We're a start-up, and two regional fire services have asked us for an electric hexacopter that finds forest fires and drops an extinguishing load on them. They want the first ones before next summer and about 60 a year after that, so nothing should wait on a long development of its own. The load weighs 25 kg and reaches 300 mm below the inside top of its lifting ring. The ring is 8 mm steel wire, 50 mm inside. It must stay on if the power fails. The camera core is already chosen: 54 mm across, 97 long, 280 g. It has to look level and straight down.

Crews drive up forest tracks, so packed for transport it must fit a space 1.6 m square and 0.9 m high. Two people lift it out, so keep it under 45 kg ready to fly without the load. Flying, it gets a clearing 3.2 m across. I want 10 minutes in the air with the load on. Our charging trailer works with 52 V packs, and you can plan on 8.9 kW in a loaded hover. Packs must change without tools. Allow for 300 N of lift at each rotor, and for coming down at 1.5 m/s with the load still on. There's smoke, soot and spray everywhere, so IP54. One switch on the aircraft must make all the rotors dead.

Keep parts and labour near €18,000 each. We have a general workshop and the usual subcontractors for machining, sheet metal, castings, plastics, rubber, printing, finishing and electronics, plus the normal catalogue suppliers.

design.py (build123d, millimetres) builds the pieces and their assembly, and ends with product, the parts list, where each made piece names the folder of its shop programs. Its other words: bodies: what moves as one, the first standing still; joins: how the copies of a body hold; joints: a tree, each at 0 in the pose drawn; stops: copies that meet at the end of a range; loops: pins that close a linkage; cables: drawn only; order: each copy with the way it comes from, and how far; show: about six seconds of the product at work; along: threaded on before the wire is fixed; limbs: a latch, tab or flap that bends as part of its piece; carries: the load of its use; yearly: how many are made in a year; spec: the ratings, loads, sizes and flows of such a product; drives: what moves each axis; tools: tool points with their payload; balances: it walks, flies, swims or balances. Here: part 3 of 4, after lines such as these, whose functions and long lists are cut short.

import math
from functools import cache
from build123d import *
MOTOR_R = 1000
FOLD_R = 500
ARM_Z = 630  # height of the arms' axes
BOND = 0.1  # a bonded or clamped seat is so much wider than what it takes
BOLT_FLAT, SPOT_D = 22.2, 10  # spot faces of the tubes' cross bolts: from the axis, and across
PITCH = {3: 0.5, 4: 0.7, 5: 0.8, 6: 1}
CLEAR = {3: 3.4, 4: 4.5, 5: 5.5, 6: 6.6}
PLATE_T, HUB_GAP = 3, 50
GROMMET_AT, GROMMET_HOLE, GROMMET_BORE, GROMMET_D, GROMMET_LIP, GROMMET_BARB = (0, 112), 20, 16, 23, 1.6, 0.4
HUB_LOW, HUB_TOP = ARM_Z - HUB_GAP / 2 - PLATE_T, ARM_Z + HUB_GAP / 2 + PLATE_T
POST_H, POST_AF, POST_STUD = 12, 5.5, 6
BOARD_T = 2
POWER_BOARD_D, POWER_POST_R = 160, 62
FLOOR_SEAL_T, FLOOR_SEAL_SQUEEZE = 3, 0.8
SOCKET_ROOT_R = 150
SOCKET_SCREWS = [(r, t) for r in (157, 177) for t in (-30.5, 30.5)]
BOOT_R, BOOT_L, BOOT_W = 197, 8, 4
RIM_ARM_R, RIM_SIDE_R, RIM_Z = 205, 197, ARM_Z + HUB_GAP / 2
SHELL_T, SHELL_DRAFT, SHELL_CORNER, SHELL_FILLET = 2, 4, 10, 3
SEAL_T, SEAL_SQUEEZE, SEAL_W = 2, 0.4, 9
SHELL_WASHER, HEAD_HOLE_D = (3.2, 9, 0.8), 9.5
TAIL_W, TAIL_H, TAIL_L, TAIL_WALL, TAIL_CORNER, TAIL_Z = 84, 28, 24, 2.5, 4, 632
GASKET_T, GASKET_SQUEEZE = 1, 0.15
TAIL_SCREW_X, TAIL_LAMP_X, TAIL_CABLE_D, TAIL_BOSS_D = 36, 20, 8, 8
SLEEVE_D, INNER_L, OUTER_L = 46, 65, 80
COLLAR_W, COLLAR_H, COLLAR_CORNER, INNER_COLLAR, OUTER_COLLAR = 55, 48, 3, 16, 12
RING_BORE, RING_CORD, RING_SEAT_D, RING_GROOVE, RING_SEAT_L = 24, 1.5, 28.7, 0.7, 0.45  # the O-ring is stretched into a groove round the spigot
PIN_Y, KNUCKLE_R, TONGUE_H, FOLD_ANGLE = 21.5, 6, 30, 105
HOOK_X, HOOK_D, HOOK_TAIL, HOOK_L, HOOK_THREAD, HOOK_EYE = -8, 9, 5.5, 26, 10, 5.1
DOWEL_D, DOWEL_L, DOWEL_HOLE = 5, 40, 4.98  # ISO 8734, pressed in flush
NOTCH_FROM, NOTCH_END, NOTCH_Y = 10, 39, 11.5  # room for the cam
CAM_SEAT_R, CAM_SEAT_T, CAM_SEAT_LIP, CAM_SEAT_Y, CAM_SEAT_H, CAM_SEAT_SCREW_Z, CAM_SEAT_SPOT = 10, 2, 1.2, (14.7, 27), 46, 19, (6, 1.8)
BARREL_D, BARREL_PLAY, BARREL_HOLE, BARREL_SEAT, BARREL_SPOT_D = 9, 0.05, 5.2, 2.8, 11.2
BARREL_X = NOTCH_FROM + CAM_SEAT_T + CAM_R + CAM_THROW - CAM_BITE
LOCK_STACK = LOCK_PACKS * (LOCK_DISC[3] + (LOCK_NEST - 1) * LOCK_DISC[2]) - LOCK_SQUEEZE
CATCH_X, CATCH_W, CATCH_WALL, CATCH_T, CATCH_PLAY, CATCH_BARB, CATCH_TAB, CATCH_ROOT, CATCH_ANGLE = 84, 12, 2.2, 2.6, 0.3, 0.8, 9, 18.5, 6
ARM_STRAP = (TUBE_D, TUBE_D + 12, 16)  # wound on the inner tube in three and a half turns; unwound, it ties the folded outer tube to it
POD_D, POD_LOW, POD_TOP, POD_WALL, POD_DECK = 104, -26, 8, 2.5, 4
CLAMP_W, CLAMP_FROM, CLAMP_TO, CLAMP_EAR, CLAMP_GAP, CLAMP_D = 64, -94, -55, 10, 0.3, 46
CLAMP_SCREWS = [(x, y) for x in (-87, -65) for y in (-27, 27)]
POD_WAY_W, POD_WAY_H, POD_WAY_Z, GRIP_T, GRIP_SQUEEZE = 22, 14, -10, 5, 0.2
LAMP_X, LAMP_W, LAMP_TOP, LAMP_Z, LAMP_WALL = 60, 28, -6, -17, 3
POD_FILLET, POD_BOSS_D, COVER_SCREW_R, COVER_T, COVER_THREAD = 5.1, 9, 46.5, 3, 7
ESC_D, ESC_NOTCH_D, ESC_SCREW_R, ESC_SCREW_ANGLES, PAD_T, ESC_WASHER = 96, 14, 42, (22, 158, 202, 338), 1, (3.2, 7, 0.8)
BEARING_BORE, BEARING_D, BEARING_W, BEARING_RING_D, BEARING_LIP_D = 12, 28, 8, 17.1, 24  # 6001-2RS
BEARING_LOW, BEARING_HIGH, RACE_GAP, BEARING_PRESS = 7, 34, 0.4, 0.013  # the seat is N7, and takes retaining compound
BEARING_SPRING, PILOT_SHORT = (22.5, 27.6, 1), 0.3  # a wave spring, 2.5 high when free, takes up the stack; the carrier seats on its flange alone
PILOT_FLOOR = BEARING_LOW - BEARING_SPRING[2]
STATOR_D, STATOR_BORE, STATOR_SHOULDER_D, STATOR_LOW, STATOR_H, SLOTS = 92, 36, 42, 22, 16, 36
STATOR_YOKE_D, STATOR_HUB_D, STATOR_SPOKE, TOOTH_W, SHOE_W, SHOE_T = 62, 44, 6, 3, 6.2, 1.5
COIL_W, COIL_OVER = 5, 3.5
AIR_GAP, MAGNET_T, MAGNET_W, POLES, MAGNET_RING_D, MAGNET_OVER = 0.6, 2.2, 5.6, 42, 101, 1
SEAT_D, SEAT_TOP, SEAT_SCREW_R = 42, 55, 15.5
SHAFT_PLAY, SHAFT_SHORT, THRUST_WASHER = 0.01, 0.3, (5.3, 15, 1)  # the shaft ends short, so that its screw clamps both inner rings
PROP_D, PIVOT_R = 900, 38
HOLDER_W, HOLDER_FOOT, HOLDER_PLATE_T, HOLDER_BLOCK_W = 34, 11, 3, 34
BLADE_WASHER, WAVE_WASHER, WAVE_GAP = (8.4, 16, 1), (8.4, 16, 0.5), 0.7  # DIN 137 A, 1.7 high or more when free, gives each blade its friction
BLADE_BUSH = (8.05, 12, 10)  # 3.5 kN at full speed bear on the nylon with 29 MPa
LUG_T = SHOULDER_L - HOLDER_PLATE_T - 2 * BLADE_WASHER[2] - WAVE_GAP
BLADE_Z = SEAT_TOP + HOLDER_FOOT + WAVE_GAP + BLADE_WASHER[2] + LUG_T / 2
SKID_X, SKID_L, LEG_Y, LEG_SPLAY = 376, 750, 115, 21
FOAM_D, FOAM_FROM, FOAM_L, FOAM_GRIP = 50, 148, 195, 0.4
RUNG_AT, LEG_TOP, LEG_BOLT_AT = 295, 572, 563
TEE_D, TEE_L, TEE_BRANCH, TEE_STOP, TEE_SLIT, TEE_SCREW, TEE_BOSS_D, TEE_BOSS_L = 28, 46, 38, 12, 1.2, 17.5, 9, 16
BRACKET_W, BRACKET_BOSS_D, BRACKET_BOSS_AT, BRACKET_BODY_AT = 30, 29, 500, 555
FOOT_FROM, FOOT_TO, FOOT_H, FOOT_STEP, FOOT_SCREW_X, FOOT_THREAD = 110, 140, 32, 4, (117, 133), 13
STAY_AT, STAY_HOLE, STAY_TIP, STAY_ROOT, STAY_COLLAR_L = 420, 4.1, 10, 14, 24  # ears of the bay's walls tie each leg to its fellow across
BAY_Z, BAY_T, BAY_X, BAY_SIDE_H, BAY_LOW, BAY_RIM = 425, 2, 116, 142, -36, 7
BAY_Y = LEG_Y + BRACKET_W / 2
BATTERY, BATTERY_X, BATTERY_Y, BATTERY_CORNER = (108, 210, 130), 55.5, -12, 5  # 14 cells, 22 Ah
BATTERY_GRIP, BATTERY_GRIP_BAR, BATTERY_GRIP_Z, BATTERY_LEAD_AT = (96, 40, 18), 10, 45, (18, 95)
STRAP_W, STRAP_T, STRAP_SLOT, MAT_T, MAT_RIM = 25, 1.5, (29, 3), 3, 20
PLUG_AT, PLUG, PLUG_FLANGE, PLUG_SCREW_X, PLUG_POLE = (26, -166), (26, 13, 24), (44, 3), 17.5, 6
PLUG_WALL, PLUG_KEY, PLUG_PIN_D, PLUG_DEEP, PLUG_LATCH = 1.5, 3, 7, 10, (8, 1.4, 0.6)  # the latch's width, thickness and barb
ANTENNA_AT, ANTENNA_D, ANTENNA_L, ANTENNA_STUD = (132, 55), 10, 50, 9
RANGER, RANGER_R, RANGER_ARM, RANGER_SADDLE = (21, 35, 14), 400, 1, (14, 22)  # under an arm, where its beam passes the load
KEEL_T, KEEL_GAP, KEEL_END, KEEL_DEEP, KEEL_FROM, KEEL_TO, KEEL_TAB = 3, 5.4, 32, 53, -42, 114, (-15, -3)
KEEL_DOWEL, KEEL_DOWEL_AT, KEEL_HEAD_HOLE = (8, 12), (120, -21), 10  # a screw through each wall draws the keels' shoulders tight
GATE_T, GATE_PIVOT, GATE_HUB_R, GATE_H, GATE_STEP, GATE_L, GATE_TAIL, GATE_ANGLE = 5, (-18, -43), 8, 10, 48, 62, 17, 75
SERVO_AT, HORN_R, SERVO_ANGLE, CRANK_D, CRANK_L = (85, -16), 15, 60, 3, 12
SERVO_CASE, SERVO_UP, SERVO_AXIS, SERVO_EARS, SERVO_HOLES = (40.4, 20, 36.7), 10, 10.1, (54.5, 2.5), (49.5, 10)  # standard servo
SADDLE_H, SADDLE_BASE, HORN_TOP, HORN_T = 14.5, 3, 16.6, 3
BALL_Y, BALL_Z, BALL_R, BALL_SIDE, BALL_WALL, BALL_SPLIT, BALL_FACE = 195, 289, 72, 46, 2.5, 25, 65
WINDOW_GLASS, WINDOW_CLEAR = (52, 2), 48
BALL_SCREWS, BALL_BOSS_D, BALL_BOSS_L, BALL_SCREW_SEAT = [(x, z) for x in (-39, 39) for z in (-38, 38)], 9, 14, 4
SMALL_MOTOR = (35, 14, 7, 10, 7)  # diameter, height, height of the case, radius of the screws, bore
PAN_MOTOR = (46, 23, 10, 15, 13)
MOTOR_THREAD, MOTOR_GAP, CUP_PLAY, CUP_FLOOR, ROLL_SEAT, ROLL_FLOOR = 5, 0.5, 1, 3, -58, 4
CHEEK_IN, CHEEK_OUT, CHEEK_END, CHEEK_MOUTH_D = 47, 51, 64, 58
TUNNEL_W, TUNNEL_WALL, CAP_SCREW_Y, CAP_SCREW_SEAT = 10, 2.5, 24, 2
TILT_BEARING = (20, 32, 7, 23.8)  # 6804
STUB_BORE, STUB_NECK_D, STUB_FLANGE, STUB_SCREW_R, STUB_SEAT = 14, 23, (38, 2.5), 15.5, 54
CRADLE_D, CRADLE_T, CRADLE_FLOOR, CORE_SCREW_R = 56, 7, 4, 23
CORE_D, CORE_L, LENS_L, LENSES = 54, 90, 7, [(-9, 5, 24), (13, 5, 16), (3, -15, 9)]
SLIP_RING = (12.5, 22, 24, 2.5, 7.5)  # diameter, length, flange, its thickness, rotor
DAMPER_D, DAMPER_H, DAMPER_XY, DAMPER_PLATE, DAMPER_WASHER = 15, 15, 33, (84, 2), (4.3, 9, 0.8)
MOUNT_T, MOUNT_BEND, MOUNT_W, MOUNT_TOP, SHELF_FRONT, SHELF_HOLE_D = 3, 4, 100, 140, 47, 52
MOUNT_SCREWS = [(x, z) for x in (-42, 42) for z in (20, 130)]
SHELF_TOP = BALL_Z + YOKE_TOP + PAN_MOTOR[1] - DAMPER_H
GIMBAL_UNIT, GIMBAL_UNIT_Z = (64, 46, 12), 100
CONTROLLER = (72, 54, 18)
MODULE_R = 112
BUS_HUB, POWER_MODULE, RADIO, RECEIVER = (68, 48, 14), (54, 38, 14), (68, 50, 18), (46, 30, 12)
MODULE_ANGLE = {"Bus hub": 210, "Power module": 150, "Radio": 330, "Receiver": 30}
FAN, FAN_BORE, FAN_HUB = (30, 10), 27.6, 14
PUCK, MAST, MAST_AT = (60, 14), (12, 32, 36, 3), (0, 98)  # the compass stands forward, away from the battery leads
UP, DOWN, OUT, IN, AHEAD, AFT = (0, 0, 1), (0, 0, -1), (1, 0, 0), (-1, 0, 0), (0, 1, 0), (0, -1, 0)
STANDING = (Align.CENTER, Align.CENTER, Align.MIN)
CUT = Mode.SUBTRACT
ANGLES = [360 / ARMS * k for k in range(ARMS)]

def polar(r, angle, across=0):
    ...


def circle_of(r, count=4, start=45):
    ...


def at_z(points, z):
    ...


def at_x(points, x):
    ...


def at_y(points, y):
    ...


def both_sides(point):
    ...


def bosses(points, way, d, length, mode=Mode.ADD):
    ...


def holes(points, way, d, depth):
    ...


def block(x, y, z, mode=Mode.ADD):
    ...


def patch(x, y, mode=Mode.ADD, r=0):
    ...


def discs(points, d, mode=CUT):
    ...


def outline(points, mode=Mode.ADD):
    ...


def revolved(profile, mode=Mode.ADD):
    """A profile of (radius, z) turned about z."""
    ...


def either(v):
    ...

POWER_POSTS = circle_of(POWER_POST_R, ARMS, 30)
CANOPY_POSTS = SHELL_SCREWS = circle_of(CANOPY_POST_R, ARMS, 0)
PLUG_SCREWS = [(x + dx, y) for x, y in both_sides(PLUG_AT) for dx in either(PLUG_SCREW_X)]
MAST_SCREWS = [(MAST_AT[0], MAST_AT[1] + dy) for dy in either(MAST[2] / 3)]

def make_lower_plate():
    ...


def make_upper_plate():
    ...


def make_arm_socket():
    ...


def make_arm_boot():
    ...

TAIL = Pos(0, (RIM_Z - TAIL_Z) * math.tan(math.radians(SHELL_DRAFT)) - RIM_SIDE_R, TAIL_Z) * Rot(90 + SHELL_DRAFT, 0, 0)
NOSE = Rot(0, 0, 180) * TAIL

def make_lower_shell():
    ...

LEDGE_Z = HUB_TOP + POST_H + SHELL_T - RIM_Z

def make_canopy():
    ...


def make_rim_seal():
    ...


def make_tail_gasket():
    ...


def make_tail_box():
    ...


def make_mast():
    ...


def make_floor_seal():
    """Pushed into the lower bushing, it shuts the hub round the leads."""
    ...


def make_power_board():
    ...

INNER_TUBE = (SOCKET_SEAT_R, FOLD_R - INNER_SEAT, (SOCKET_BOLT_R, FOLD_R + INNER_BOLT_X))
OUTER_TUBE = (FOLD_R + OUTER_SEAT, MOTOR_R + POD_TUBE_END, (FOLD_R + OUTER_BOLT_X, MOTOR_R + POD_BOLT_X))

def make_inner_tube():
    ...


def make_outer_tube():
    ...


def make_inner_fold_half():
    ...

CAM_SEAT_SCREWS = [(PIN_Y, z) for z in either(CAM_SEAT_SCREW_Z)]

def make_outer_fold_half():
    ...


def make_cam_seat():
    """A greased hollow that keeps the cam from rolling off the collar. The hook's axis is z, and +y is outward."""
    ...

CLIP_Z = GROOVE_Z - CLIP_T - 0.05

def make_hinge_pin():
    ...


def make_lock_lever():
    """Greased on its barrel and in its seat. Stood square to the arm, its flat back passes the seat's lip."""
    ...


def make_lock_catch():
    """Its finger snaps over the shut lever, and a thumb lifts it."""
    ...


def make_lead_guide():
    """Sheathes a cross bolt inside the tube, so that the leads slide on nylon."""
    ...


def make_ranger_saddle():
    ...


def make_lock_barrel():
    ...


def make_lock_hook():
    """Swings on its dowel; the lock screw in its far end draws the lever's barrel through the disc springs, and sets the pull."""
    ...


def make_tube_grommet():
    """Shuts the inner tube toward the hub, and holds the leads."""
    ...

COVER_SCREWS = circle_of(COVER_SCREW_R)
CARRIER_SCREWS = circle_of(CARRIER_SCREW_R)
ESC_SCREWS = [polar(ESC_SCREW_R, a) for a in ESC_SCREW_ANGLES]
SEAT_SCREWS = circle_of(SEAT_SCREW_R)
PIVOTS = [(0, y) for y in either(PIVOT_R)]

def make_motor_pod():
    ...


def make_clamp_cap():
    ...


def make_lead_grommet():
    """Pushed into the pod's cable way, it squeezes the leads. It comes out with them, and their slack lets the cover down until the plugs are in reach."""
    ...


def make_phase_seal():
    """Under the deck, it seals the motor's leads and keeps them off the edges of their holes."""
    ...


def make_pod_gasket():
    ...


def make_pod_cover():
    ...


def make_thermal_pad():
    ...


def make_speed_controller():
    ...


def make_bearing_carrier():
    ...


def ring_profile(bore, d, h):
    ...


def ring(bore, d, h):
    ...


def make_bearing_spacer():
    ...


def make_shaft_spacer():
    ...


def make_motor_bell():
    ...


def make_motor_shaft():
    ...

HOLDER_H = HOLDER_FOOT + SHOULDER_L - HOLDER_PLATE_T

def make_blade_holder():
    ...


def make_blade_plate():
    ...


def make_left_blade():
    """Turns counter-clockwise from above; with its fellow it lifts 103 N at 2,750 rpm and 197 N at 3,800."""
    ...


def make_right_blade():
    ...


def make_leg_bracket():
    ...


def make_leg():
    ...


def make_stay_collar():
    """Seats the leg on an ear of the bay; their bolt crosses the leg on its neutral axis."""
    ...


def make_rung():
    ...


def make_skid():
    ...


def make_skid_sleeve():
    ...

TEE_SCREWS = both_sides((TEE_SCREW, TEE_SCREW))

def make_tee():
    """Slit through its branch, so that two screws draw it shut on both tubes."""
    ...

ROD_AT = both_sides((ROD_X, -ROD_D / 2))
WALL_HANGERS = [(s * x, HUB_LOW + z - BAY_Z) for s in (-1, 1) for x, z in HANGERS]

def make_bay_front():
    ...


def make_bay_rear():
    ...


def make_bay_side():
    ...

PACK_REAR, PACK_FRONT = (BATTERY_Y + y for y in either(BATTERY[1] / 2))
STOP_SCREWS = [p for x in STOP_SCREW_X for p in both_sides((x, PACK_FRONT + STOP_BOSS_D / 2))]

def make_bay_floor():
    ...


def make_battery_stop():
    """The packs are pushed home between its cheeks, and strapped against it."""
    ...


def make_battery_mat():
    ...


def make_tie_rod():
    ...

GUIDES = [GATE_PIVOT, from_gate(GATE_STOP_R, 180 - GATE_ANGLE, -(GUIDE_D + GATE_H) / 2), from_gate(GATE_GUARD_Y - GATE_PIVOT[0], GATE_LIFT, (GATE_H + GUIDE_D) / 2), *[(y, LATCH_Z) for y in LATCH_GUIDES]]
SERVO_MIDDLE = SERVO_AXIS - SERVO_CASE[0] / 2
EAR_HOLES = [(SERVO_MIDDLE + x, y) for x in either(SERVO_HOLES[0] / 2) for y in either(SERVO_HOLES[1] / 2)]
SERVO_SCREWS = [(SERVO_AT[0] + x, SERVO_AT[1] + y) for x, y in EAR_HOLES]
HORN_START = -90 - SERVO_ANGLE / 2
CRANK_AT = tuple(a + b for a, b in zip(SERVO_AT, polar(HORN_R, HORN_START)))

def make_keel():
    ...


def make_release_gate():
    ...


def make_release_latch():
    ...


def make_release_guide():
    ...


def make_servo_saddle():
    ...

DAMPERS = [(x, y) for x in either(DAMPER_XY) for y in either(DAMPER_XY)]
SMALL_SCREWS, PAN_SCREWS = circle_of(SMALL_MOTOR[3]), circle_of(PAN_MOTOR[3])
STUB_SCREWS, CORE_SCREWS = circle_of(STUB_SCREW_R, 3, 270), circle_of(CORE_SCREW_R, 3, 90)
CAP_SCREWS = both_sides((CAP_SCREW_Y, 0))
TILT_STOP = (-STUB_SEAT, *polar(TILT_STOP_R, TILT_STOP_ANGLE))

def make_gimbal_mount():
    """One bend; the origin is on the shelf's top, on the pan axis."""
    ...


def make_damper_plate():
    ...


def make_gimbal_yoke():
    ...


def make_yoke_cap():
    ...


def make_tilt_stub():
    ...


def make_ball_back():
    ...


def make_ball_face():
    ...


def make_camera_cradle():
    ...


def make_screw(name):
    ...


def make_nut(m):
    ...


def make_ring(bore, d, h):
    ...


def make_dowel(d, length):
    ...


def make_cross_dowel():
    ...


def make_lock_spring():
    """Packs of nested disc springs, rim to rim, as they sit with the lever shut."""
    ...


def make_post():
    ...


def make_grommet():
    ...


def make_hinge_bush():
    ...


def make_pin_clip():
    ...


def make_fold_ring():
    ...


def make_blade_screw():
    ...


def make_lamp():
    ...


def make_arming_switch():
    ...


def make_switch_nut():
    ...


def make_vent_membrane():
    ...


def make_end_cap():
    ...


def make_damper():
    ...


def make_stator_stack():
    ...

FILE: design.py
@cache
def make_stator_winding():
    inner, outer = STATOR_YOKE_D / 2, STATOR_D / 2 - SHOE_T - 0.1
    with BuildPart() as coil:
        with BuildSketch(Plane.YZ.offset(inner)):
            patch(either(COIL_W / 2), (-COIL_OVER, STATOR_H + COIL_OVER), r=COIL_W / 2 - 0.5)
            patch(either(TOOTH_W / 2), (0, STATOR_H), CUT)
        extrude(amount=outer - inner)
    with BuildPart() as winding:
        with PolarLocations(0, SLOTS):
            add(coil.part)
        with Locations((0, 0, -COIL_OVER)):  # the links from coil to coil
            add(ring(2 * inner + 1, 2 * inner + 5, COIL_OVER - 1))
    return winding.part


@cache
def make_magnet_ring():
    face = STATOR_D / 2 + AIR_GAP
    with BuildPart() as rotor:
        with BuildSketch():
            Circle(MAGNET_RING_D / 2 - 0.02)
            Circle(face + MAGNET_T, mode=CUT)
            with PolarLocations(face + MAGNET_T / 2, POLES):
                Rectangle(MAGNET_T, MAGNET_W)
        extrude(amount=STATOR_H + 2 * MAGNET_OVER)
    return rotor.part


@cache
def make_gimbal_motor_case(size):
    d, _, h, screws, bore = size
    with BuildPart() as case:
        revolved(ring_profile(bore, d, h))
        holes(at_z(circle_of(screws), 0), UP, 3, MOTOR_THREAD)
    return case.part


@cache
def make_gimbal_motor_rotor(size):
    d, top, h, screws, bore = size
    with BuildPart() as rotor:
        revolved([(bore / 2, h), (bore / 2 + 2, h), (bore / 2 + 2, h + MOTOR_GAP), (d / 2, h + MOTOR_GAP), (d / 2, top - 1), (d / 2 - 1, top), (bore / 2, top)])
        holes(at_z(circle_of(screws), top), DOWN, 3, MOTOR_THREAD)
    return rotor.part


@cache
def make_slip_ring_case():
    d, length, flange, t, _ = SLIP_RING
    with BuildPart() as case:
        revolved([(0, -length), (d / 2, -length), (d / 2, 0), (flange / 2, 0), (flange / 2, t), (0, t)])
    return case.part


@cache
def make_slip_ring_rotor():
    with BuildPart() as rotor:
        bosses([(0, 0, -SLIP_RING[1])], DOWN, SLIP_RING[4], PAN_MOTOR[1] + DAMPER_PLATE[1] - SLIP_RING[1] + ROLL_FLOOR)
    return rotor.part


@cache
def make_camera_core():
    with BuildPart() as core:
        Cylinder(CORE_D / 2, CORE_L, align=STANDING)
        chamfer(core.faces().sort_by(Axis.Z)[-1].edges(), 2)
        for x, y, d in LENSES:
            bosses([(x, -y, CORE_L)], UP, d, LENS_L)
            holes([(x, -y, CORE_L + LENS_L)], DOWN, d - 3, 2)
        holes(at_z(CORE_SCREWS, 0), UP, 3, MOTOR_THREAD + 1)
    return core.part


@cache
def make_camera_window():
    with BuildPart() as window:
        Cylinder(WINDOW_GLASS[0] / 2, WINDOW_GLASS[1], align=STANDING)
    return window.part


@cache
def make_servo_case():
    length, width, height = SERVO_CASE
    with BuildPart() as case:
        with BuildSketch(Plane.XY.offset(SERVO_UP)):
            patch((SERVO_AXIS - length, SERVO_AXIS), either(width / 2), r=1)
        extrude(amount=-height)
        with BuildSketch():
            with Locations((SERVO_MIDDLE, 0)):
                RectangleRounded(SERVO_EARS[0], width, 1.6)
            discs(EAR_HOLES, CLEAR[3])
        extrude(amount=SERVO_EARS[1])
        bosses([(0, 0, SERVO_UP)], UP, 13, 1.6)
    return case.part


@cache
def make_servo_output():
    with BuildPart() as output:
        bosses([(0, 0, HORN_TOP)], DOWN, 5.9, HORN_TOP - SERVO_UP - 1.6)  # 25-tooth spline
        with BuildSketch(Plane.XY.offset(HORN_TOP)):
            with Locations((HORN_R / 2, 0)):
                SlotCenterToCenter(HORN_R, 7)
            Circle(4.5)
            discs([(HORN_R, 0)], CRANK_D)
        extrude(amount=-HORN_T)
    return output.part


@cache
def make_module(size, sockets=3):
    """A cased unit with a chamfered top and a row of plain sockets at each end."""
    length, width, height = size
    with BuildPart() as module:
        with BuildSketch():
            RectangleRounded(length, width, 4)
        extrude(amount=height)
        chamfer(module.faces().sort_by(Axis.Z)[-1].edges(), 1)
        with Locations((0, 0, height / 2)):
            with GridLocations(length, (width - 8) / sockets, 2, sockets):
                Box(4, (width - 8) / sockets - 3, 5, mode=CUT)
    return module.part


@cache
def make_radio():
    with BuildPart() as radio:
        add(make_module(RADIO))
        with BuildSketch(Plane.XY.offset(RADIO[2])):
            RectangleRounded(FAN[0], FAN[0], 3)
            Circle(FAN_BORE / 2, mode=CUT)
            Circle(FAN_HUB / 2)
            with PolarLocations((FAN_BORE + FAN_HUB) / 4 - 1, 7):
                Rectangle((FAN_BORE - FAN_HUB) / 2, 1.5, rotation=25)
        extrude(amount=FAN[1])
    return radio.part


@cache
def make_satellite_receiver():
    with BuildPart() as puck:
        Cylinder(PUCK[0] / 2, PUCK[1], align=STANDING)
        fillet(puck.faces().sort_by(Axis.Z)[-1].edges(), PUCK[1] / 2)
    return puck.part


@cache
def make_antenna():
    r = ANTENNA_D / 2
    with BuildPart() as antenna:
        revolved([(0, ANTENNA_STUD), (3, ANTENNA_STUD), (3, 0), (r, 0), (r, -25), (r - 1, -28), (r - 2, -ANTENNA_L), (0, -ANTENNA_L)])
    return antenna.part


@cache
def make_range_finder():
    with BuildPart() as finder:
        with BuildSketch():
            RectangleRounded(*RANGER[:2], 4)
        extrude(amount=-RANGER[2])
        holes([(0, y, -RANGER[2]) for y in either(RANGER[1] / 5)], UP, RANGER[0] / 2, 2)
    return finder.part


@cache
def make_battery():
    with BuildPart() as pack:
        Box(*BATTERY, align=STANDING)
        fillet(pack.edges().filter_by(Axis.Y), BATTERY_CORNER)
        with BuildSketch(Plane.XY.offset(BATTERY_GRIP_Z)):
            with Locations((0, -BATTERY[1] / 2)):
                RectangleRounded(BATTERY_GRIP[0], 2 * BATTERY_GRIP[1], 1.5 * BATTERY_GRIP_BAR)
                RectangleRounded(BATTERY_GRIP[0] - 2 * BATTERY_GRIP_BAR, 2 * (BATTERY_GRIP[1] - BATTERY_GRIP_BAR), BATTERY_GRIP_BAR / 2, mode=CUT)
        extrude(amount=BATTERY_GRIP[2])
    return pack.part


@cache
def make_battery_strap():
    """Runs fore and aft round one pack and the floor, and is shut in the door."""
    with BuildPart() as strap:
        with BuildSketch(Plane.YZ) as loop:
            patch((PACK_REAR, PACK_FRONT), (0, BAY_T + MAT_T + BATTERY[2]))
            inside = loop.face()
            offset(amount=STRAP_T)
            add(inside, mode=CUT)
        extrude(amount=STRAP_W / 2, both=True)
    return strap.part


def plug_key(wall):
    """Two corners are cut off at the minus pole, on +x, so that the halves mate one way only."""
    w, h = PLUG[0] / 2 - wall, PLUG[1] / 2 - wall
    with BuildSketch() as key:
        outline([(-w, -h), (w - PLUG_KEY, -h), (w, PLUG_KEY - h), (w, h - PLUG_KEY), (w - PLUG_KEY, h), (-w, h)])
        fillet(key.vertices(), 1)
    return key.sketch


PLUG_POLES, PLUG_CATCH = both_sides((PLUG_POLE, 0)), (3, 6.5)


@cache
def make_battery_socket():
    """The aircraft's half, which is dead when unplugged: two pins, sunk in a shroud."""
    mouth = -PLUG[2] / 2
    with BuildPart() as socket:
        with BuildSketch():
            RectangleRounded(PLUG_FLANGE[0], PLUG[1], 3)
            discs(both_sides((PLUG_SCREW_X, 0)), CLEAR[3])
        extrude(amount=PLUG_FLANGE[1])
        with BuildSketch():
            RectangleRounded(*PLUG[:2], 3)
        extrude(amount=mouth)
        extrude(Pos(0, 0, mouth) * plug_key(PLUG_WALL), amount=PLUG_DEEP, mode=CUT)
        bosses(at_z(PLUG_POLES, mouth + PLUG_DEEP), DOWN, PLUG_PIN_D, PLUG_DEEP - 2)
        block(either(PLUG_LATCH[0] / 2 + BOND), (-PLUG[1], PLUG_LATCH[2] + BOND - PLUG[1] / 2), (mouth + PLUG_CATCH[0], mouth + PLUG_CATCH[1] + BOND), CUT)
    return socket.part


@cache
def make_battery_plug():
    """The pack's half: its live contacts lie deep in the nose, and a thumb latch holds it in."""
    width, t, barb = PLUG_LATCH
    face, arm = -PLUG[1] / 2, -PLUG[1] / 2 - 1
    with BuildPart() as plug:
        with BuildSketch():
            RectangleRounded(*PLUG[:2], 3)
        extrude(amount=-PLUG[2])
        extrude(plug_key(PLUG_WALL + BOND), amount=PLUG_DEEP - BOND)
        holes(at_z(PLUG_POLES, PLUG_DEEP), DOWN, PLUG_PIN_D, PLUG_DEEP)
        with BuildSketch(Plane.YZ):
            patch((arm - t, arm), (-PLUG[2], PLUG_CATCH[1]))
            patch((arm, face), (-PLUG[2] / 2 - t, -PLUG[2] / 2))
            outline([(arm, PLUG_CATCH[0]), (face + barb, PLUG_CATCH[0]), (arm, PLUG_CATCH[1])])
        extrude(amount=width / 2, both=True)
    return plug.part


# Where the copies stand

def facing(point, way, x_dir=None):
    """A place whose z points the given way: a screw's head stands on that side."""
    return Plane(point, x_dir=x_dir, z_dir=way).location


def each(frame, points, way=UP):
    return [frame * facing(p, way) for p in points]


HUB = Pos(0, 0, 0)
ARM_FRAMES = [Rot(0, 0, a) * Pos(0, 0, ARM_Z) for a in ANGLES]
FOLD, POD = Pos(FOLD_R, 0, 0), Pos(MOTOR_R, 0, 0)
BLADE_FRAMES = [POD * Rot(0, 0, a) * Pos(PIVOT_R, 0, BLADE_Z) for a in (90, 270)]
COVER_TOP = POD_LOW - GASKET_T + GASKET_SQUEEZE
ESC_Z = COVER_TOP + ESC_WASHER[2]
HOLDER_TOP = SEAT_TOP + HOLDER_H + HOLDER_PLATE_T
INNER_BOLTS, OUTER_BOLTS = INNER_TUBE[2], OUTER_TUBE[2]

# What each arm carries, in the arm's own frame, by the body that it moves with
ROOT_KIT = {
    "Arm socket": [Pos(SOCKET_ROOT_R, 0, 0)],
    "Arm boot": [Plane.YZ.offset(BOOT_R).location],
    "Lower socket screw": each(HUB, at_z(SOCKET_SCREWS, HUB_LOW - ARM_Z), DOWN),
    "Upper socket screw": each(HUB, at_z(SOCKET_SCREWS, HUB_TOP - ARM_Z)),
    "Inner tube": [Pos(INNER_TUBE[0], 0, 0)],
    "Tube grommet": [Plane.YZ.offset(INNER_TUBE[0]).location],
    "Inner lead guide": [Pos(x, 0, 0) for x in INNER_BOLTS],
    "Inner tube bolt": [Pos(x, 0, BOLT_FLAT) for x in INNER_BOLTS],
    "Inner tube nut": each(HUB, [(x, 0, -BOLT_FLAT) for x in INNER_BOLTS], DOWN),
    "Inner fold half": [FOLD],
    "Fold ring": [FOLD * facing((RING_CORD / 2 - RING_GROOVE, 0, 0), OUT)],
    "Hinge pin": [FOLD * Pos(0, -PIN_Y, 0)],
    "Pin clip": [FOLD * Pos(0, -PIN_Y, CLIP_Z)],
    "Hook dowel": [FOLD * Pos(HOOK_X, PIN_Y, COLLAR_H / 2 - DOWEL_L)],
    "Arm strap": [Plane.YZ.offset(FOLD_R - INNER_L - ARM_STRAP[2]).location],
}
HOOK_KIT = {
    "Lock hook": [FOLD * facing((HOOK_X, PIN_Y, 0), OUT, UP)],
    "Lock screw": each(FOLD, [(BARREL_X + BARREL_SEAT + LOCK_STACK, PIN_Y, 0)], OUT),
    "Lock spring": each(FOLD, [(BARREL_X + BARREL_SEAT, PIN_Y, 0)], OUT),
    "Lock barrel": [FOLD * Pos(BARREL_X, PIN_Y, 0)],
}
LEVER_KIT = {"Lock lever": [FOLD * Pos(BARREL_X, PIN_Y, 0)]}

OUTER_KIT = {
    "Outer fold half": [FOLD],
    "Hinge bush": [FOLD * facing((0, -PIN_Y, s * TONGUE_H / 2), (0, 0, s)) for s in (1, -1)],
    "Outer tube": [Pos(OUTER_TUBE[0], 0, 0)],
    "Outer lead guide": [Pos(x, 0, 0) for x in OUTER_BOLTS],
    "Cam seat": [FOLD * facing((NOTCH_FROM, PIN_Y, 0), OUT, DOWN)],
    "Cam seat screw": each(FOLD, at_x(CAM_SEAT_SCREWS, NOTCH_FROM + CAM_SEAT_SPOT[1]), OUT),
    "Lock catch": [FOLD * Pos(CATCH_X, 0, 0)],
    "Outer tube bolt": [Pos(x, 0, BOLT_FLAT) for x in OUTER_BOLTS],
    "Outer tube nut": each(HUB, [(x, 0, -BOLT_FLAT) for x in OUTER_BOLTS], DOWN),
    "Motor pod": [POD],
    "Clamp cap": [POD],
    "Clamp screw": each(POD, at_z(CLAMP_SCREWS, CLAMP_EAR)),
    "Arm lamp": [POD * facing((LAMP_X - LAMP_WALL - 1, 0, LAMP_Z), OUT)],
    "Lead grommet": [POD * Plane.YZ.offset(-POD_D / 2 - GRIP_T).location],
    "Phase seal": [POD * Pos(0, 0, POD_TOP - POD_DECK - SEAL_T)],
    "Pod gasket": [POD * Pos(0, 0, COVER_TOP)],
    "Pod cover": [POD * Pos(0, 0, COVER_TOP - COVER_T)],
    "Cover screw": each(POD, at_z(COVER_SCREWS, COVER_TOP - COVER_T), DOWN),
    "Thermal pad": [POD * Pos(0, 0, COVER_TOP)],
    "Speed controller washer": each(POD, at_z(ESC_SCREWS, COVER_TOP)),
    "Speed controller": [POD * Pos(0, 0, ESC_Z)],
    "Speed controller screw": each(POD, at_z(ESC_SCREWS, ESC_Z + BOARD_T)),
    "Bearing carrier": [POD],
    "Carrier screw": each(POD, at_z(CARRIER_SCREWS, POD_TOP - POD_DECK), DOWN),
    "Motor bearing outer ring": [POD * Pos(0, 0, z) for z in (BEARING_HIGH, BEARING_LOW)],
    "Bearing spacer": [POD * Pos(0, 0, BEARING_LOW + BEARING_W)],
    "Bearing spring": [POD * Pos(0, 0, PILOT_FLOOR)],
    "Stator stack": [POD * Pos(0, 0, STATOR_LOW)],
    "Stator winding": [POD * Pos(0, 0, STATOR_LOW)],
}
ROTOR_KIT = {
    "Motor bell": [POD],
    "Magnet ring": [POD * Pos(0, 0, STATOR_LOW - MAGNET_OVER)],
    "Motor shaft": [POD],
    "Motor bearing inner ring": [POD * Pos(0, 0, z) for z in (BEARING_HIGH, BEARING_LOW)],
    "Shaft spacer": [POD * Pos(0, 0, BEARING_LOW + BEARING_W)],
    "Thrust washer": [POD * Pos(0, 0, BEARING_LOW - THRUST_WASHER[2])],
    "Thrust screw": each(POD, [(0, 0, BEARING_LOW - THRUST_WASHER[2])], DOWN),
    "Blade holder": [POD * Pos(0, 0, SEAT_TOP)],
    "Blade plate": [POD * Pos(0, 0, SEAT_TOP + HOLDER_H)],
    "Holder screw": each(POD, at_z(SEAT_SCREWS, HOLDER_TOP)),
    "Blade screw": each(POD, at_z(PIVOTS, SEAT_TOP + HOLDER_FOOT)),
    "Blade spring": each(POD, at_z(PIVOTS, SEAT_TOP + HOLDER_FOOT)),
    "Lower blade washer": each(POD, at_z(PIVOTS, SEAT_TOP + HOLDER_FOOT + WAVE_GAP)),
    "Upper blade washer": each(POD, at_z(PIVOTS, BLADE_Z + LUG_T / 2)),
}
ARM_KIT = ROOT_KIT | HOOK_KIT | LEVER_KIT | OUTER_KIT | ROTOR_KIT | {"Blade bush": [blade * Pos(0, 0, -BLADE_BUSH[2] / 2) for blade in BLADE_FRAMES]}

SIDES = [Rot(0, 0, a) for a in (0, 180)]
SKID = Pos(SKID_X, 0, FOAM_D / 2)
LEGS = [SKID * Rot(0, -LEG_SPLAY, 0) * Pos(0, y, 0) for y in either(LEG_Y)]
SKID_TEES, RUNG_TEES = LEGS, [leg * Pos(0, 0, RUNG_AT) * Rot(a, 0, 0) for leg, a in zip(LEGS, either(90))]
ALONG_Y = Rot(0, 0, 90)
GEAR_KIT = {
    "Leg bracket": [Pos(0, y, HUB_LOW) for y in either(LEG_Y)],
    "Foot screw": [Pos(x, y, HUB_LOW + PLATE_T) for y in either(LEG_Y) for x in FOOT_SCREW_X],
    "Leg": [leg * facing((0, 0, TEE_STOP), AHEAD, UP) for leg in LEGS],
    "Leg bolt": [leg * facing((0, s * BRACKET_W / 2, LEG_BOLT_AT), (0, s, 0)) for leg, s in zip(LEGS, either(1))],
    "Leg nut": [leg * facing((0, -s * BRACKET_W / 2, LEG_BOLT_AT), (0, -s, 0)) for leg, s in zip(LEGS, either(1))],
    "Stay collar": [leg * Pos(0, 0, STAY_AT) for leg in LEGS],
    "Stay bolt": [leg * facing((0, s * (BRACKET_W / 2 + BAY_T), STAY_AT), (0, s, 0)) for leg, s in zip(LEGS, either(1))],
    "Stay nut": [leg * facing((0, -s * BRACKET_W / 2, STAY_AT), (0, -s, 0)) for leg, s in zip(LEGS, either(1))],
    "Rung": [LEGS[0] * Pos(0, TEE_STOP, RUNG_AT) * ALONG_Y],
    "Skid": [SKID * Pos(0, -SKID_L / 2, 0) * ALONG_Y],
    "Tee": SKID_TEES + RUNG_TEES,
    "Tee screw": [place for tee in SKID_TEES + RUNG_TEES for place in each(tee, at_x(TEE_SCREWS, TEE_BOSS_L / 2), OUT)],
    "Skid sleeve": [SKID * Rot(0, 0, a) * Pos(FOAM_FROM, 0, 0) for a in either(90)],
    "End cap": [SKID * Rot(0, 0, a) * Pos(SKID_L / 2, 0, 0) for a in either(90)],
}

BAY = Pos(0, 0, BAY_Z)
ACROSS = BAY * Plane.YZ.location  # the plane of the keels
KEEL_OUT = KEEL_GAP / 2 + KEEL_T
EARS = KEEL_OUT + SADDLE_H + SERVO_EARS[1]
SERVO = BAY * facing((EARS, *SERVO_AT), IN, AHEAD)
BALL = Pos(0, BALL_Y, BALL_Z)
SHELF = Pos(0, BALL_Y, SHELF_TOP)
PAN = SHELF * facing((0, 0, DAMPER_H), DOWN, OUT)
TILT = BALL * facing((CHEEK_IN, 0, 0), IN, AHEAD)
ROLL = BALL * facing((0, ROLL_SEAT, 0), AHEAD, OUT)
CRADLE = ROLL * Pos(0, 0, SMALL_MOTOR[1])
STUB = BALL * facing((-STUB_SEAT, 0, 0), OUT, AHEAD)
TILT_RACE = STUB * Pos(0, 0, STUB_SEAT - BALL_SIDE)
CAPS = [BALL * side for side in SIDES]
MODULES = {name: Rot(0, 0, a) * Pos(MODULE_R, 0, HUB_TOP) for name, a in MODULE_ANGLE.items()}
POWER_Z = HUB_LOW + PLATE_T + POST_H
PLUG_TOP = HUB_LOW + PLATE_T - PLUG[2] / 2
WALL_OUT = BAY_Y + BAY_T
RANGER_FRAME = ARM_FRAMES[RANGER_ARM] * Pos(RANGER_R, 0, 0)

FRAME_KIT = {
    "Lower plate": [Pos(0, 0, HUB_LOW)],
    "Upper plate": [Pos(0, 0, HUB_TOP - PLATE_T)],
    "Grommet": [Pos(*GROMMET_AT, HUB_LOW + PLATE_T), *[Pos(*polar(POWER_POST_R, MODULE_ANGLE[name]), HUB_TOP) for name in MODULES]],
    "Floor seal": [Pos(*GROMMET_AT, HUB_LOW + PLATE_T - FLOOR_SEAL_T)],
    "Power board post": each(HUB, at_z(POWER_POSTS, HUB_LOW + PLATE_T)),
    "Power board": [Pos(0, 0, POWER_Z)],
    "Power board screw": each(HUB, at_z(POWER_POSTS, POWER_Z + BOARD_T)),
    "Battery socket": [Pos(*p, HUB_LOW + PLATE_T) for p in both_sides(PLUG_AT)],
    "Battery socket screw": each(HUB, at_z(PLUG_SCREWS, HUB_LOW + PLATE_T + PLUG_FLANGE[1])),
    "Battery plug": [Pos(*p, PLUG_TOP) for p in both_sides(PLUG_AT)],
    "Antenna": each(HUB, at_z(both_sides(ANTENNA_AT), HUB_LOW)),
    "Antenna nut": each(HUB, at_z(both_sides(ANTENNA_AT), HUB_LOW + PLATE_T)),
    "Lower shell": [Pos(0, 0, HUB_LOW)],
    "Shell washer": each(HUB, at_z(SHELL_SCREWS, HUB_LOW - SHELL_T), DOWN),
    "Shell screw": each(HUB, at_z(SHELL_SCREWS, HUB_LOW - SHELL_T - SHELL_WASHER[2]), DOWN),
    "Vent membrane": [NOSE * Pos(0, 0, -SHELL_T)],
    "Tail gasket": [TAIL],
    "Tail box": [TAIL],
    "Tail screw": each(TAIL, at_z(both_sides((TAIL_SCREW_X, 0)), -SHELL_T), DOWN),
    "Tail lamp": each(TAIL, at_z(both_sides((TAIL_LAMP_X, 0)), TAIL_L - TAIL_WALL - 1)),
    "Arming switch": [TAIL * Pos(0, 0, TAIL_L)],
    "Switch nut": [TAIL * Pos(0, 0, TAIL_L - TAIL_WALL)],
    "Rim seal": [Pos(0, 0, RIM_Z)],
    "Canopy post": each(HUB, at_z(CANOPY_POSTS, HUB_TOP)),
    "Canopy": [Pos(0, 0, RIM_Z)],
    "Canopy screw": each(HUB, at_z(CANOPY_POSTS, RIM_Z + LEDGE_Z)),
    "Flight controller": [Pos(0, 0, HUB_TOP)],
    **{name: [place] for name, place in MODULES.items()},
    "Mast": [Pos(*MAST_AT, HUB_TOP)],
    "Mast screw": each(HUB, at_z(MAST_SCREWS, HUB_TOP + MAST[3])),
    "Satellite receiver": [Pos(*MAST_AT, HUB_TOP + MAST[1])],
    "Bay front": [BAY * Plane.XZ.offset(-WALL_OUT).location],
    "Bay rear": [BAY * Plane.XZ.offset(BAY_Y).location],
    "Bay side": [side * ACROSS * Pos(0, 0, BAY_X) for side in SIDES],
    "Bay floor": [BAY],
    "Tie rod": [BAY * Pos(x, 0, z) * ALONG_Y for x, z in ROD_AT],
    "Tie rod screw": [side * place for side in SIDES for place in each(BAY, at_y(ROD_AT, WALL_OUT), AHEAD)],
    "Hanger screw": [side * place for side in SIDES for place in each(BAY, at_y(WALL_HANGERS, WALL_OUT), AHEAD)],
    "Battery mat": [BAY * Pos(x, BATTERY_Y, BAY_T) for x in either(BATTERY_X)],
    "Battery": [BAY * Pos(x, BATTERY_Y, BAY_T + MAT_T) for x in either(BATTERY_X)],
    "Battery strap": [BAY * Pos(x, 0, 0) for x in either(BATTERY_X)],
    "Battery stop": [BAY * Pos(0, 0, BAY_T)],
    "Battery stop screw": each(BAY, at_z(STOP_SCREWS, 0), DOWN),
    "Ranger saddle": [RANGER_FRAME],
    "Range finder": [RANGER_FRAME * Pos(0, 0, -RANGER_SADDLE[1]) * ALONG_Y],
    "Keel": [ACROSS * Pos(0, 0, z) for z in (-KEEL_OUT, KEEL_GAP / 2)],
    "Release guide": each(ACROSS, at_z(GUIDES, -KEEL_GAP / 2)),
    "Keel screw": each(ACROSS, at_z(GUIDES, KEEL_OUT)),
    "Keel nut": each(ACROSS, at_z(GUIDES, -KEEL_OUT), DOWN),
    "Keel dowel": [ACROSS * Pos(*p, 0) for p in both_sides(KEEL_DOWEL_AT)],
    "Keel end screw": [side * BAY * facing((0, WALL_OUT, KEEL_DOWEL_AT[1]), AHEAD) for side in SIDES],
    "Servo saddle": [ACROSS * Pos(*SERVO_AT, KEEL_OUT)],
    "Servo case": [SERVO],
    "Servo screw": each(ACROSS, at_z(SERVO_SCREWS, EARS)),
    "Gimbal mount": [SHELF],
    "Mount screw": each(BAY, at_y(MOUNT_SCREWS, WALL_OUT + MOUNT_T), AHEAD),
    "Mount nut": each(BAY, at_y(MOUNT_SCREWS, BAY_Y), AFT),
    "Gimbal controller": [BAY * facing((0, WALL_OUT + MOUNT_T, GIMBAL_UNIT_Z), AHEAD, OUT)],
    "Damper": each(SHELF, at_z(DAMPERS, 0)),
    "Damper washer": each(SHELF, at_z(DAMPERS, -MOUNT_T), DOWN),
    "Lower damper screw": each(SHELF, at_z(DAMPERS, -MOUNT_T - DAMPER_WASHER[2]), DOWN),
    "Upper damper screw": each(SHELF, at_z(DAMPERS, DAMPER_H + DAMPER_PLATE[1])),
    "Damper plate": [SHELF * Pos(0, 0, DAMPER_H)],
    "Pan motor case": [PAN],
    "Pan case screw": each(PAN, at_z(PAN_SCREWS, -DAMPER_PLATE[1]), DOWN),
    "Slip ring case": [SHELF * Pos(0, 0, DAMPER_H + DAMPER_PLATE[1])],
}
YOKE_KIT = {
    "Gimbal yoke": [BALL],
    "Pan motor rotor": [PAN],
    "Pan rotor screw": each(PAN, at_z(PAN_SCREWS, PAN_MOTOR[1] + ROLL_FLOOR)),
    "Slip ring rotor": FRAME_KIT["Slip ring case"],
    "Tilt motor case": [TILT],
    "Tilt case screw": each(TILT, at_z(SMALL_SCREWS, CHEEK_IN - CHEEK_OUT), DOWN),
    "Tilt stub": [STUB],
    "Stub screw": each(STUB, at_z(STUB_SCREWS, -STUB_FLANGE[1]), DOWN),
    "Tilt stop screw": each(BALL, [TILT_STOP], IN),
    "Tilt bearing inner ring": [TILT_RACE],
    "Yoke cap": CAPS,
    "Yoke cap screw": [place for cap in CAPS for place in each(cap, at_x(CAP_SCREWS, CHEEK_END + CAP_SCREW_SEAT), OUT)],
}
BALL_KIT = {
    "Ball back": [BALL],
    "Ball face": [BALL],
    "Ball screw": each(BALL, at_y(BALL_SCREWS, BALL_SPLIT + BALL_SCREW_SEAT), AHEAD),
    "Camera window": [BALL * facing((0, BALL_FACE, 0), AFT)],
    "Tilt motor rotor": [TILT],
    "Tilt rotor screw": each(TILT, at_z(SMALL_SCREWS, SMALL_MOTOR[1] + CUP_FLOOR)),
    "Tilt bearing outer ring": [TILT_RACE],
    "Roll motor case": [ROLL],
    "Roll case screw": each(ROLL, at_z(SMALL_SCREWS, -ROLL_FLOOR), DOWN),
}
CAMERA_KIT = {
    "Roll motor rotor": [ROLL],
    "Camera cradle": [CRADLE],
    "Roll rotor screw": each(CRADLE, at_z(SMALL_SCREWS, CRADLE_FLOOR)),
    "Camera core": [CRADLE * Pos(0, 0, CRADLE_T)],
    "Core screw": each(CRADLE, at_z(CORE_SCREWS, 0), DOWN),
}
HORN_KIT = {"Servo output": [SERVO * Rot(0, 0, -HORN_START)], "Crank pin": [ACROSS * Pos(*CRANK_AT, EARS - HORN_TOP + HORN_T - CRANK_L)]}
LATCH_KIT = {"Release latch": [ACROSS * Pos(0, 0, -GATE_T / 2)]}
GATE_KIT = {"Release gate": [ACROSS * Pos(*GATE_PIVOT, -GATE_T / 2)]}

PLACES = FRAME_KIT | YOKE_KIT | BALL_KIT | CAMERA_KIT | HORN_KIT | LATCH_KIT | GATE_KIT
PLACES |= {name: [arm * place for arm in ARM_FRAMES for place in kit] for name, kit in ARM_KIT.items()}
PLACES |= {name: [side * place for side in SIDES for place in kit] for name, kit in GEAR_KIT.items()}
PLACES |= {name: [arm * place for arm in ARM_FRAMES[first::2] for place in BLADE_FRAMES] for first, name in enumerate(("Left blade", "Right blade"))}


def copies(name, piece):
    return [place * piece for place in PLACES[name]]


if __name__ == "__main__":
    assembly = Compound(children=[
        *copies("Lower plate", make_lower_plate()),  # Lower plate
        *copies("Upper plate", make_upper_plate()),  # Upper plate
        *copies("Grommet", make_grommet()),  # Grommet
        *copies("Floor seal", make_floor_seal()),  # Floor seal
        *copies("Power board post", make_post()),  # Power board post
        *copies("Power board", make_power_board()),  # Power board
        *copies("Power board screw", make_screw("Power board screw")),  # Power board screw
        *copies("Battery socket", make_battery_socket()),  # Battery socket
        *copies("Battery socket screw", make_screw("Battery socket screw")),  # Battery socket screw
        *copies("Battery plug", make_battery_plug()),  # Battery plug
        *copies("Antenna", make_antenna()),  # Antenna
        *copies("Antenna nut", make_nut(6)),  # Antenna nut
        *copies("Lower shell", make_lower_shell()),  # Lower shell
        *copies("Shell washer", make_ring(*SHELL_WASHER)),  # Shell washer
        *copies("Shell screw", make_screw("Shell screw")),  # Shell screw
        *copies("Vent membrane", make_vent_membrane()),  # Vent membrane
        *copies("Tail gasket", make_tail_gasket()),  # Tail gasket
        *copies("Tail box", make_tail_box()),  # Tail box
        *copies("Tail screw", make_screw("Tail screw")),  # Tail screw
        *copies("Tail lamp", make_lamp()),  # Tail lamp
        *copies("Arming switch", make_arming_switch()),  # Arming switch
        *copies("Switch nut", make_switch_nut()),  # Switch nut
        *copies("Rim seal", make_rim_seal()),  # Rim seal
        *copies("Canopy post", make_post()),  # Canopy post
        *copies("Canopy", make_canopy()),  # Canopy
        *copies("Canopy screw", make_screw("Canopy screw")),  # Canopy screw
        *copies("Flight controller", make_module(CONTROLLER, 4)),  # Flight controller
        *copies("Mast", make_mast()),  # Mast
        *copies("Mast screw", make_screw("Mast screw")),  # Mast screw
        *copies("Satellite receiver", make_satellite_receiver()),  # Satellite receiver
        *copies("Bay front", make_bay_front()),  # Bay front
        *copies("Bay rear", make_bay_rear()),  # Bay rear
        *copies("Bay side", make_bay_side()),  # Bay side
        *copies("Bay floor", make_bay_floor()),  # Bay floor
        *copies("Tie rod", make_tie_rod()),  # Tie rod
        *copies("Tie rod screw", make_screw("Tie rod screw")),  # Tie rod screw
        *copies("Hanger screw", make_screw("Hanger screw")),  # Hanger screw
        *copies("Battery mat", make_battery_mat()),  # Battery mat
        *copies("Battery", make_battery()),  # Battery
        *copies("Battery strap", make_battery_strap()),  # Battery strap
        *copies("Battery stop", make_battery_stop()),  # Battery stop
        *copies("Battery stop screw", make_screw("Battery stop screw")),  # Battery stop screw
        *copies("Ranger saddle", make_ranger_saddle()),  # Ranger saddle
        *copies("Range finder", make_range_finder()),  # Range finder
        *copies("Keel", make_keel()),  # Keel
        *copies("Release guide", make_release_guide()),  # Release guide
        *copies("Keel screw", make_screw("Keel screw")),  # Keel screw
        *copies("Keel nut", make_nut(4)),  # Keel nut
        *copies("Keel dowel", make_cross_dowel()),  # Keel dowel
        *copies("Keel end screw", make_screw("Keel end screw")),  # Keel end screw
        *copies("Servo saddle", make_servo_saddle()),  # Servo saddle
        *copies("Servo case", make_servo_case()),  # Servo case
        *copies("Servo screw", make_screw("Servo screw")),  # Servo screw
        *copies("Gimbal mount", make_gimbal_mount()),  # Gimbal mount
        *copies("Mount screw", make_screw("Mount screw")),  # Mount screw
        *copies("Mount nut", make_nut(4)),  # Mount nut
        *copies("Gimbal controller", make_module(GIMBAL_UNIT)),  # Gimbal controller
        *copies("Damper", make_damper()),  # Damper
        *copies("Damper washer", make_ring(*DAMPER_WASHER)),  # Damper washer
        *copies("Lower damper screw", make_screw("Lower damper screw")),  # Lower damper screw
        *copies("Upper damper screw", make_screw("Upper damper screw")),  # Upper damper screw
        *copies("Damper plate", make_damper_plate()),  # Damper plate
        *copies("Pan motor case", make_gimbal_motor_case(PAN_MOTOR)),  # Pan motor case
        *copies("Pan case screw", make_screw("Pan case screw")),  # Pan case screw
        *copies("Slip ring case", make_slip_ring_case()),  # Slip ring case
        *copies("Bus hub", make_module(BUS_HUB)),  # Bus hub
        *copies("Power module", make_module(POWER_MODULE)),  # Power module
        *copies("Radio", make_radio()),  # Radio
        *copies("Receiver", make_module(RECEIVER, 2)),  # Receiver
        *copies("Arm socket", make_arm_socket()),  # Arm socket
        *copies("Arm boot", make_arm_boot()),  # Arm boot
        *copies("Lower socket screw", make_screw("Lower socket screw")),  # Lower socket screw
        *copies("Upper socket screw", make_screw("Upper socket screw")),  # Upper socket screw
        *copies("Inner tube", make_inner_tube()),  # Inner tube
        *copies("Tube grommet", make_tube_grommet()),  # Tube grommet
        *copies("Inner lead guide", make_lead_guide()),  # Inner lead guide
        *copies("Inner tube bolt", make_screw("Inner tube bolt")),  # Inner tube bolt
        *copies("Inner tube nut", make_nut(4)),  # Inner tube nut
        *copies("Inner fold half", make_inner_fold_half()),  # Inner fold half
        *copies("Fold ring", make_fold_ring()),  # Fold ring
        *copies("Hinge pin", make_hinge_pin()),  # Hinge pin
        *copies("Pin clip", make_pin_clip()),  # Pin clip
        *copies("Hook dowel", make_dowel(DOWEL_D, DOWEL_L)),  # Hook dowel
        *copies("Arm strap", make_ring(*ARM_STRAP)),  # Arm strap
        *copies("Lock hook", make_lock_hook()),  # Lock hook
        *copies("Lock screw", make_screw("Lock screw")),  # Lock screw
        *copies("Lock spring", make_lock_spring()),  # Lock spring
        *copies("Lock barrel", make_lock_barrel()),  # Lock barrel
        *copies("Lock lever", make_lock_lever()),  # Lock lever
        *copies("Outer fold half", make_outer_fold_half()),  # Outer fold half
        *copies("Hinge bush", make_hinge_bush()),  # Hinge bush
        *copies("Outer tube", make_outer_tube()),  # Outer tube
        *copies("Outer lead guide", make_lead_guide()),  # Outer lead guide
        *copies("Cam seat", make_cam_seat()),  # Cam seat
        *copies("Cam seat screw", make_screw("Cam seat screw")),  # Cam seat screw
        *copies("Lock catch", make_lock_catch()),  # Lock catch
        *copies("Outer tube bolt", make_screw("Outer tube bolt")),  # Outer tube bolt
        *copies("Outer tube nut", make_nut(4)),  # Outer tube nut
        *copies("Motor pod", make_motor_pod()),  # Motor pod
        *copies("Clamp cap", make_clamp_cap()),  # Clamp cap
        *copies("Clamp screw", make_screw("Clamp screw")),  # Clamp screw
        *copies("Arm lamp", make_lamp()),  # Arm lamp
        *copies("Lead grommet", make_lead_grommet()),  # Lead grommet
        *copies("Phase seal", make_phase_seal()),  # Phase seal
        *copies("Pod gasket", make_pod_gasket()),  # Pod gasket
        *copies("Pod cover", make_pod_cover()),  # Pod cover
        *copies("Cover screw", make_screw("Cover screw")),  # Cover screw
        *copies("Thermal pad", make_thermal_pad()),  # Thermal pad
        *copies("Speed controller washer", make_ring(*ESC_WASHER)),  # Speed controller washer
        *copies("Speed controller", make_speed_controller()),  # Speed controller
        *copies("Speed controller screw", make_screw("Speed controller screw")),  # Speed controller screw
        *copies("Bearing carrier", make_bearing_carrier()),  # Bearing carrier
        *copies("Carrier screw", make_screw("Carrier screw")),  # Carrier screw
        *copies("Motor bearing outer ring", make_ring(BEARING_RING_D + RACE_GAP, BEARING_D, BEARING_W)),  # Motor bearing outer ring
        *copies("Bearing spacer", make_bearing_spacer()),  # Bearing spacer
        *copies("Bearing spring", make_ring(*BEARING_SPRING)),  # Bearing spring
        *copies("Stator stack", make_stator_stack()),  # Stator stack
        *copies("Stator winding", make_stator_winding()),  # Stator winding
        *copies("Motor bell", make_motor_bell()),  # Motor bell
        *copies("Magnet ring", make_magnet_ring()),  # Magnet ring
        *copies("Motor shaft", make_motor_shaft()),  # Motor shaft
        *copies("Motor bearing inner ring", make_ring(BEARING_BORE, BEARING_RING_D, BEARING_W)),  # Motor bearing inner ring
        *copies("Shaft spacer", make_shaft_spacer()),  # Shaft spacer
        *copies("Thrust washer", make_ring(*THRUST_WASHER)),  # Thrust washer
        *copies("Thrust screw", make_screw("Thrust screw")),  # Thrust screw
        *copies("Blade holder", make_blade_holder()),  # Blade holder
        *copies("Blade plate", make_blade_plate()),  # Blade plate
        *copies("Holder screw", make_screw("Holder screw")),  # Holder screw
        *copies("Blade screw", make_blade_screw()),  # Blade screw
        *copies("Blade spring", make_ring(*WAVE_WASHER)),  # Blade spring
        *copies("Lower blade washer", make_ring(*BLADE_WASHER)),  # Lower blade washer
        *copies("Upper blade washer", make_ring(*BLADE_WASHER)),  # Upper blade washer
        *copies("Left blade", make_left_blade()),  # Left blade
        *copies("Right blade", make_right_blade()),  # Right blade
        *copies("Blade bush", make_ring(*BLADE_BUSH)),  # Blade bush
        *copies("Leg bracket", make_leg_bracket()),  # Leg bracket
        *copies("Foot screw", make_screw("Foot screw")),  # Foot screw
        *copies("Leg", make_leg()),  # Leg
        *copies("Leg bolt", make_screw("Leg bolt")),  # Leg bolt
        *copies("Leg nut", make_nut(4)),  # Leg nut
        *copies("Stay collar", make_stay_collar()),  # Stay collar
        *copies("Stay bolt", make_screw("Stay bolt")),  # Stay bolt
        *copies("Stay nut", make_nut(4)),  # Stay nut
        *copies("Rung", make_rung()),  # Rung
        *copies("Skid", make_skid()),  # Skid
        *copies("Tee", make_tee()),  # Tee
        *copies("Tee screw", make_screw("Tee screw")),  # Tee screw
        *copies("Skid sleeve", make_skid_sleeve()),  # Skid sleeve
        *copies("End cap", make_end_cap()),  # End cap
        *copies("Servo output", make_servo_output()),  # Servo output
        *copies("Crank pin", make_dowel(CRANK_D, CRANK_L)),  # Crank pin
        *copies("Release latch", make_release_latch()),  # Release latch
        *copies("Release gate", make_release_gate()),  # Release gate
        *copies("Gimbal yoke", make_gimbal_yoke()),  # Gimbal yoke
        *copies("Pan motor rotor", make_gimbal_motor_rotor(PAN_MOTOR)),  # Pan motor rotor
        *copies("Pan rotor screw", make_screw("Pan rotor screw")),  # Pan rotor screw
        *copies("Slip ring rotor", make_slip_ring_rotor()),  # Slip ring rotor
        *copies("Tilt motor case", make_gimbal_motor_case(SMALL_MOTOR)),  # Tilt motor case
        *copies("Tilt case screw", make_screw("Tilt case screw")),  # Tilt case screw
        *copies("Tilt stub", make_tilt_stub()),  # Tilt stub
        *copies("Stub screw", make_screw("Stub screw")),  # Stub screw
        *copies("Tilt stop screw", make_screw("Tilt stop screw")),  # Tilt stop screw
        *copies("Tilt bearing inner ring", make_ring(TILT_BEARING[0], TILT_BEARING[3], TILT_BEARING[2])),  # Tilt bearing inner ring
        *copies("Yoke cap", make_yoke_cap()),  # Yoke cap
        *copies("Yoke cap screw", make_screw("Yoke cap screw")),  # Yoke cap screw
        *copies("Ball back", make_ball_back()),  # Ball back
        *copies("Ball face", make_ball_face()),  # Ball face
        *copies("Ball screw", make_screw("Ball screw")),  # Ball screw
        *copies("Camera window", make_camera_window()),  # Camera window
        *copies("Tilt motor rotor", make_gimbal_motor_rotor(SMALL_MOTOR)),  # Tilt motor rotor
        *copies("Tilt rotor screw", make_screw("Tilt rotor screw")),  # Tilt rotor screw
        *copies("Tilt bearing outer ring", make_ring(TILT_BEARING[3] + RACE_GAP, *TILT_BEARING[1:3])),  # Tilt bearing outer ring
        *copies("Roll motor case", make_gimbal_motor_case(SMALL_MOTOR)),  # Roll motor case
        *copies("Roll case screw", make_screw("Roll case screw")),  # Roll case screw
        *copies("Roll motor rotor", make_gimbal_motor_rotor(SMALL_MOTOR)),  # Roll motor rotor
        *copies("Camera cradle", make_camera_cradle()),  # Camera cradle
        *copies("Roll rotor screw", make_screw("Roll rotor screw")),  # Roll rotor screw
        *copies("Camera core", make_camera_core()),  # Camera core

        *copies("Core screw", make_screw("Core screw")),  # Core screw
    ])


# The product

def all_of(*names):
    return [f"{name}-{n + 1}" for name in names for n in range(len(PLACES[name]))]


def share(k, *names):
    """The copies that belong to arm k, or to side k of the landing gear."""
    kits = ARM_KIT | GEAR_KIT
    return [f"{name}-{k * len(kits[name]) + n + 1}" for name in names for n in range(len(kits[name]))]


def one(k, name, n=0):
    return share(k, name)[n]


def blades(k):
    return [f"{('Left', 'Right')[k % 2]} blade-{k // 2 * 2 + n + 1}" for n in range(2)]


def point(frame, p):
    return [round(v, 3) for v in (frame * Pos(*p)).position]


def way_in(frame, way):
    return [round(v, 5) for v in (frame * Pos(*way)).position - frame.position]


def made(name, material, finish, **more):
    return {name: {"folder": name.lower().replace(" ", "_"), "material": material, "finish": finish, **more}}


def bought(what, *names, **more):
    return {name: {"bought": what, **more} for name in names}


def thread(m, start, end, male=False, pitch=None):
    return {"male": male, "d": m, "pitch": pitch or PITCH[m], "from": list(start), "to": list(end)}


def gimbal_motor(axis, size, what, grams):
    screws, top = circle_of(size[3]), size[1]
    return (bought(what, f"{axis} motor case", material="aluminium", finish=BLACK, grams=0.55 * grams, threads=[thread(3, (x, y, 0), (x, y, MOTOR_THREAD)) for x, y in screws])
            | bought(what, f"{axis} motor rotor", material="aluminium", finish=BLACK, grams=0.45 * grams, threads=[thread(3, (x, y, top), (x, y, top - MOTOR_THREAD)) for x, y in screws]))


BLACK, GRAPHITE, NYLON = "black anodised", "#3a3a3c anodised", "#38383a plastic"
AL, HARD_AL, SHEET_AL, STAINLESS = "aluminium 6061-T6", "aluminium 7075-T6", "aluminium 5052-H32", "stainless steel 303"
MOTOR = "frameless brushless outrunner motor 9216, 36 slots, 42 poles, 100 rpm/V, 14S, 45 A, 90 A peak"
SERVO_NAME = "waterproof digital servo 40 x 20 with a 15 mm aluminium arm, 7.4 V, 3.2 N m"
SWITCH_NAME = "sealed push button switch 12 mm with its nut, latching, 2 A"
PLUG_NAME = "keyed anti-spark battery connector with latch, shrouded, 2 poles, 60 V, 150 A, 280 A peak"
SLIP_RING_NAME = "capsule slip ring 12.5 mm, 18 ways, 2 A"
DARK = {"finish": "blackened steel"}
HARDENED = {"material": "hardened steel, 60 HRC", "finish": "ground steel"}
CASED = {"material": "aluminium", "finish": BLACK}

PIECES = {}
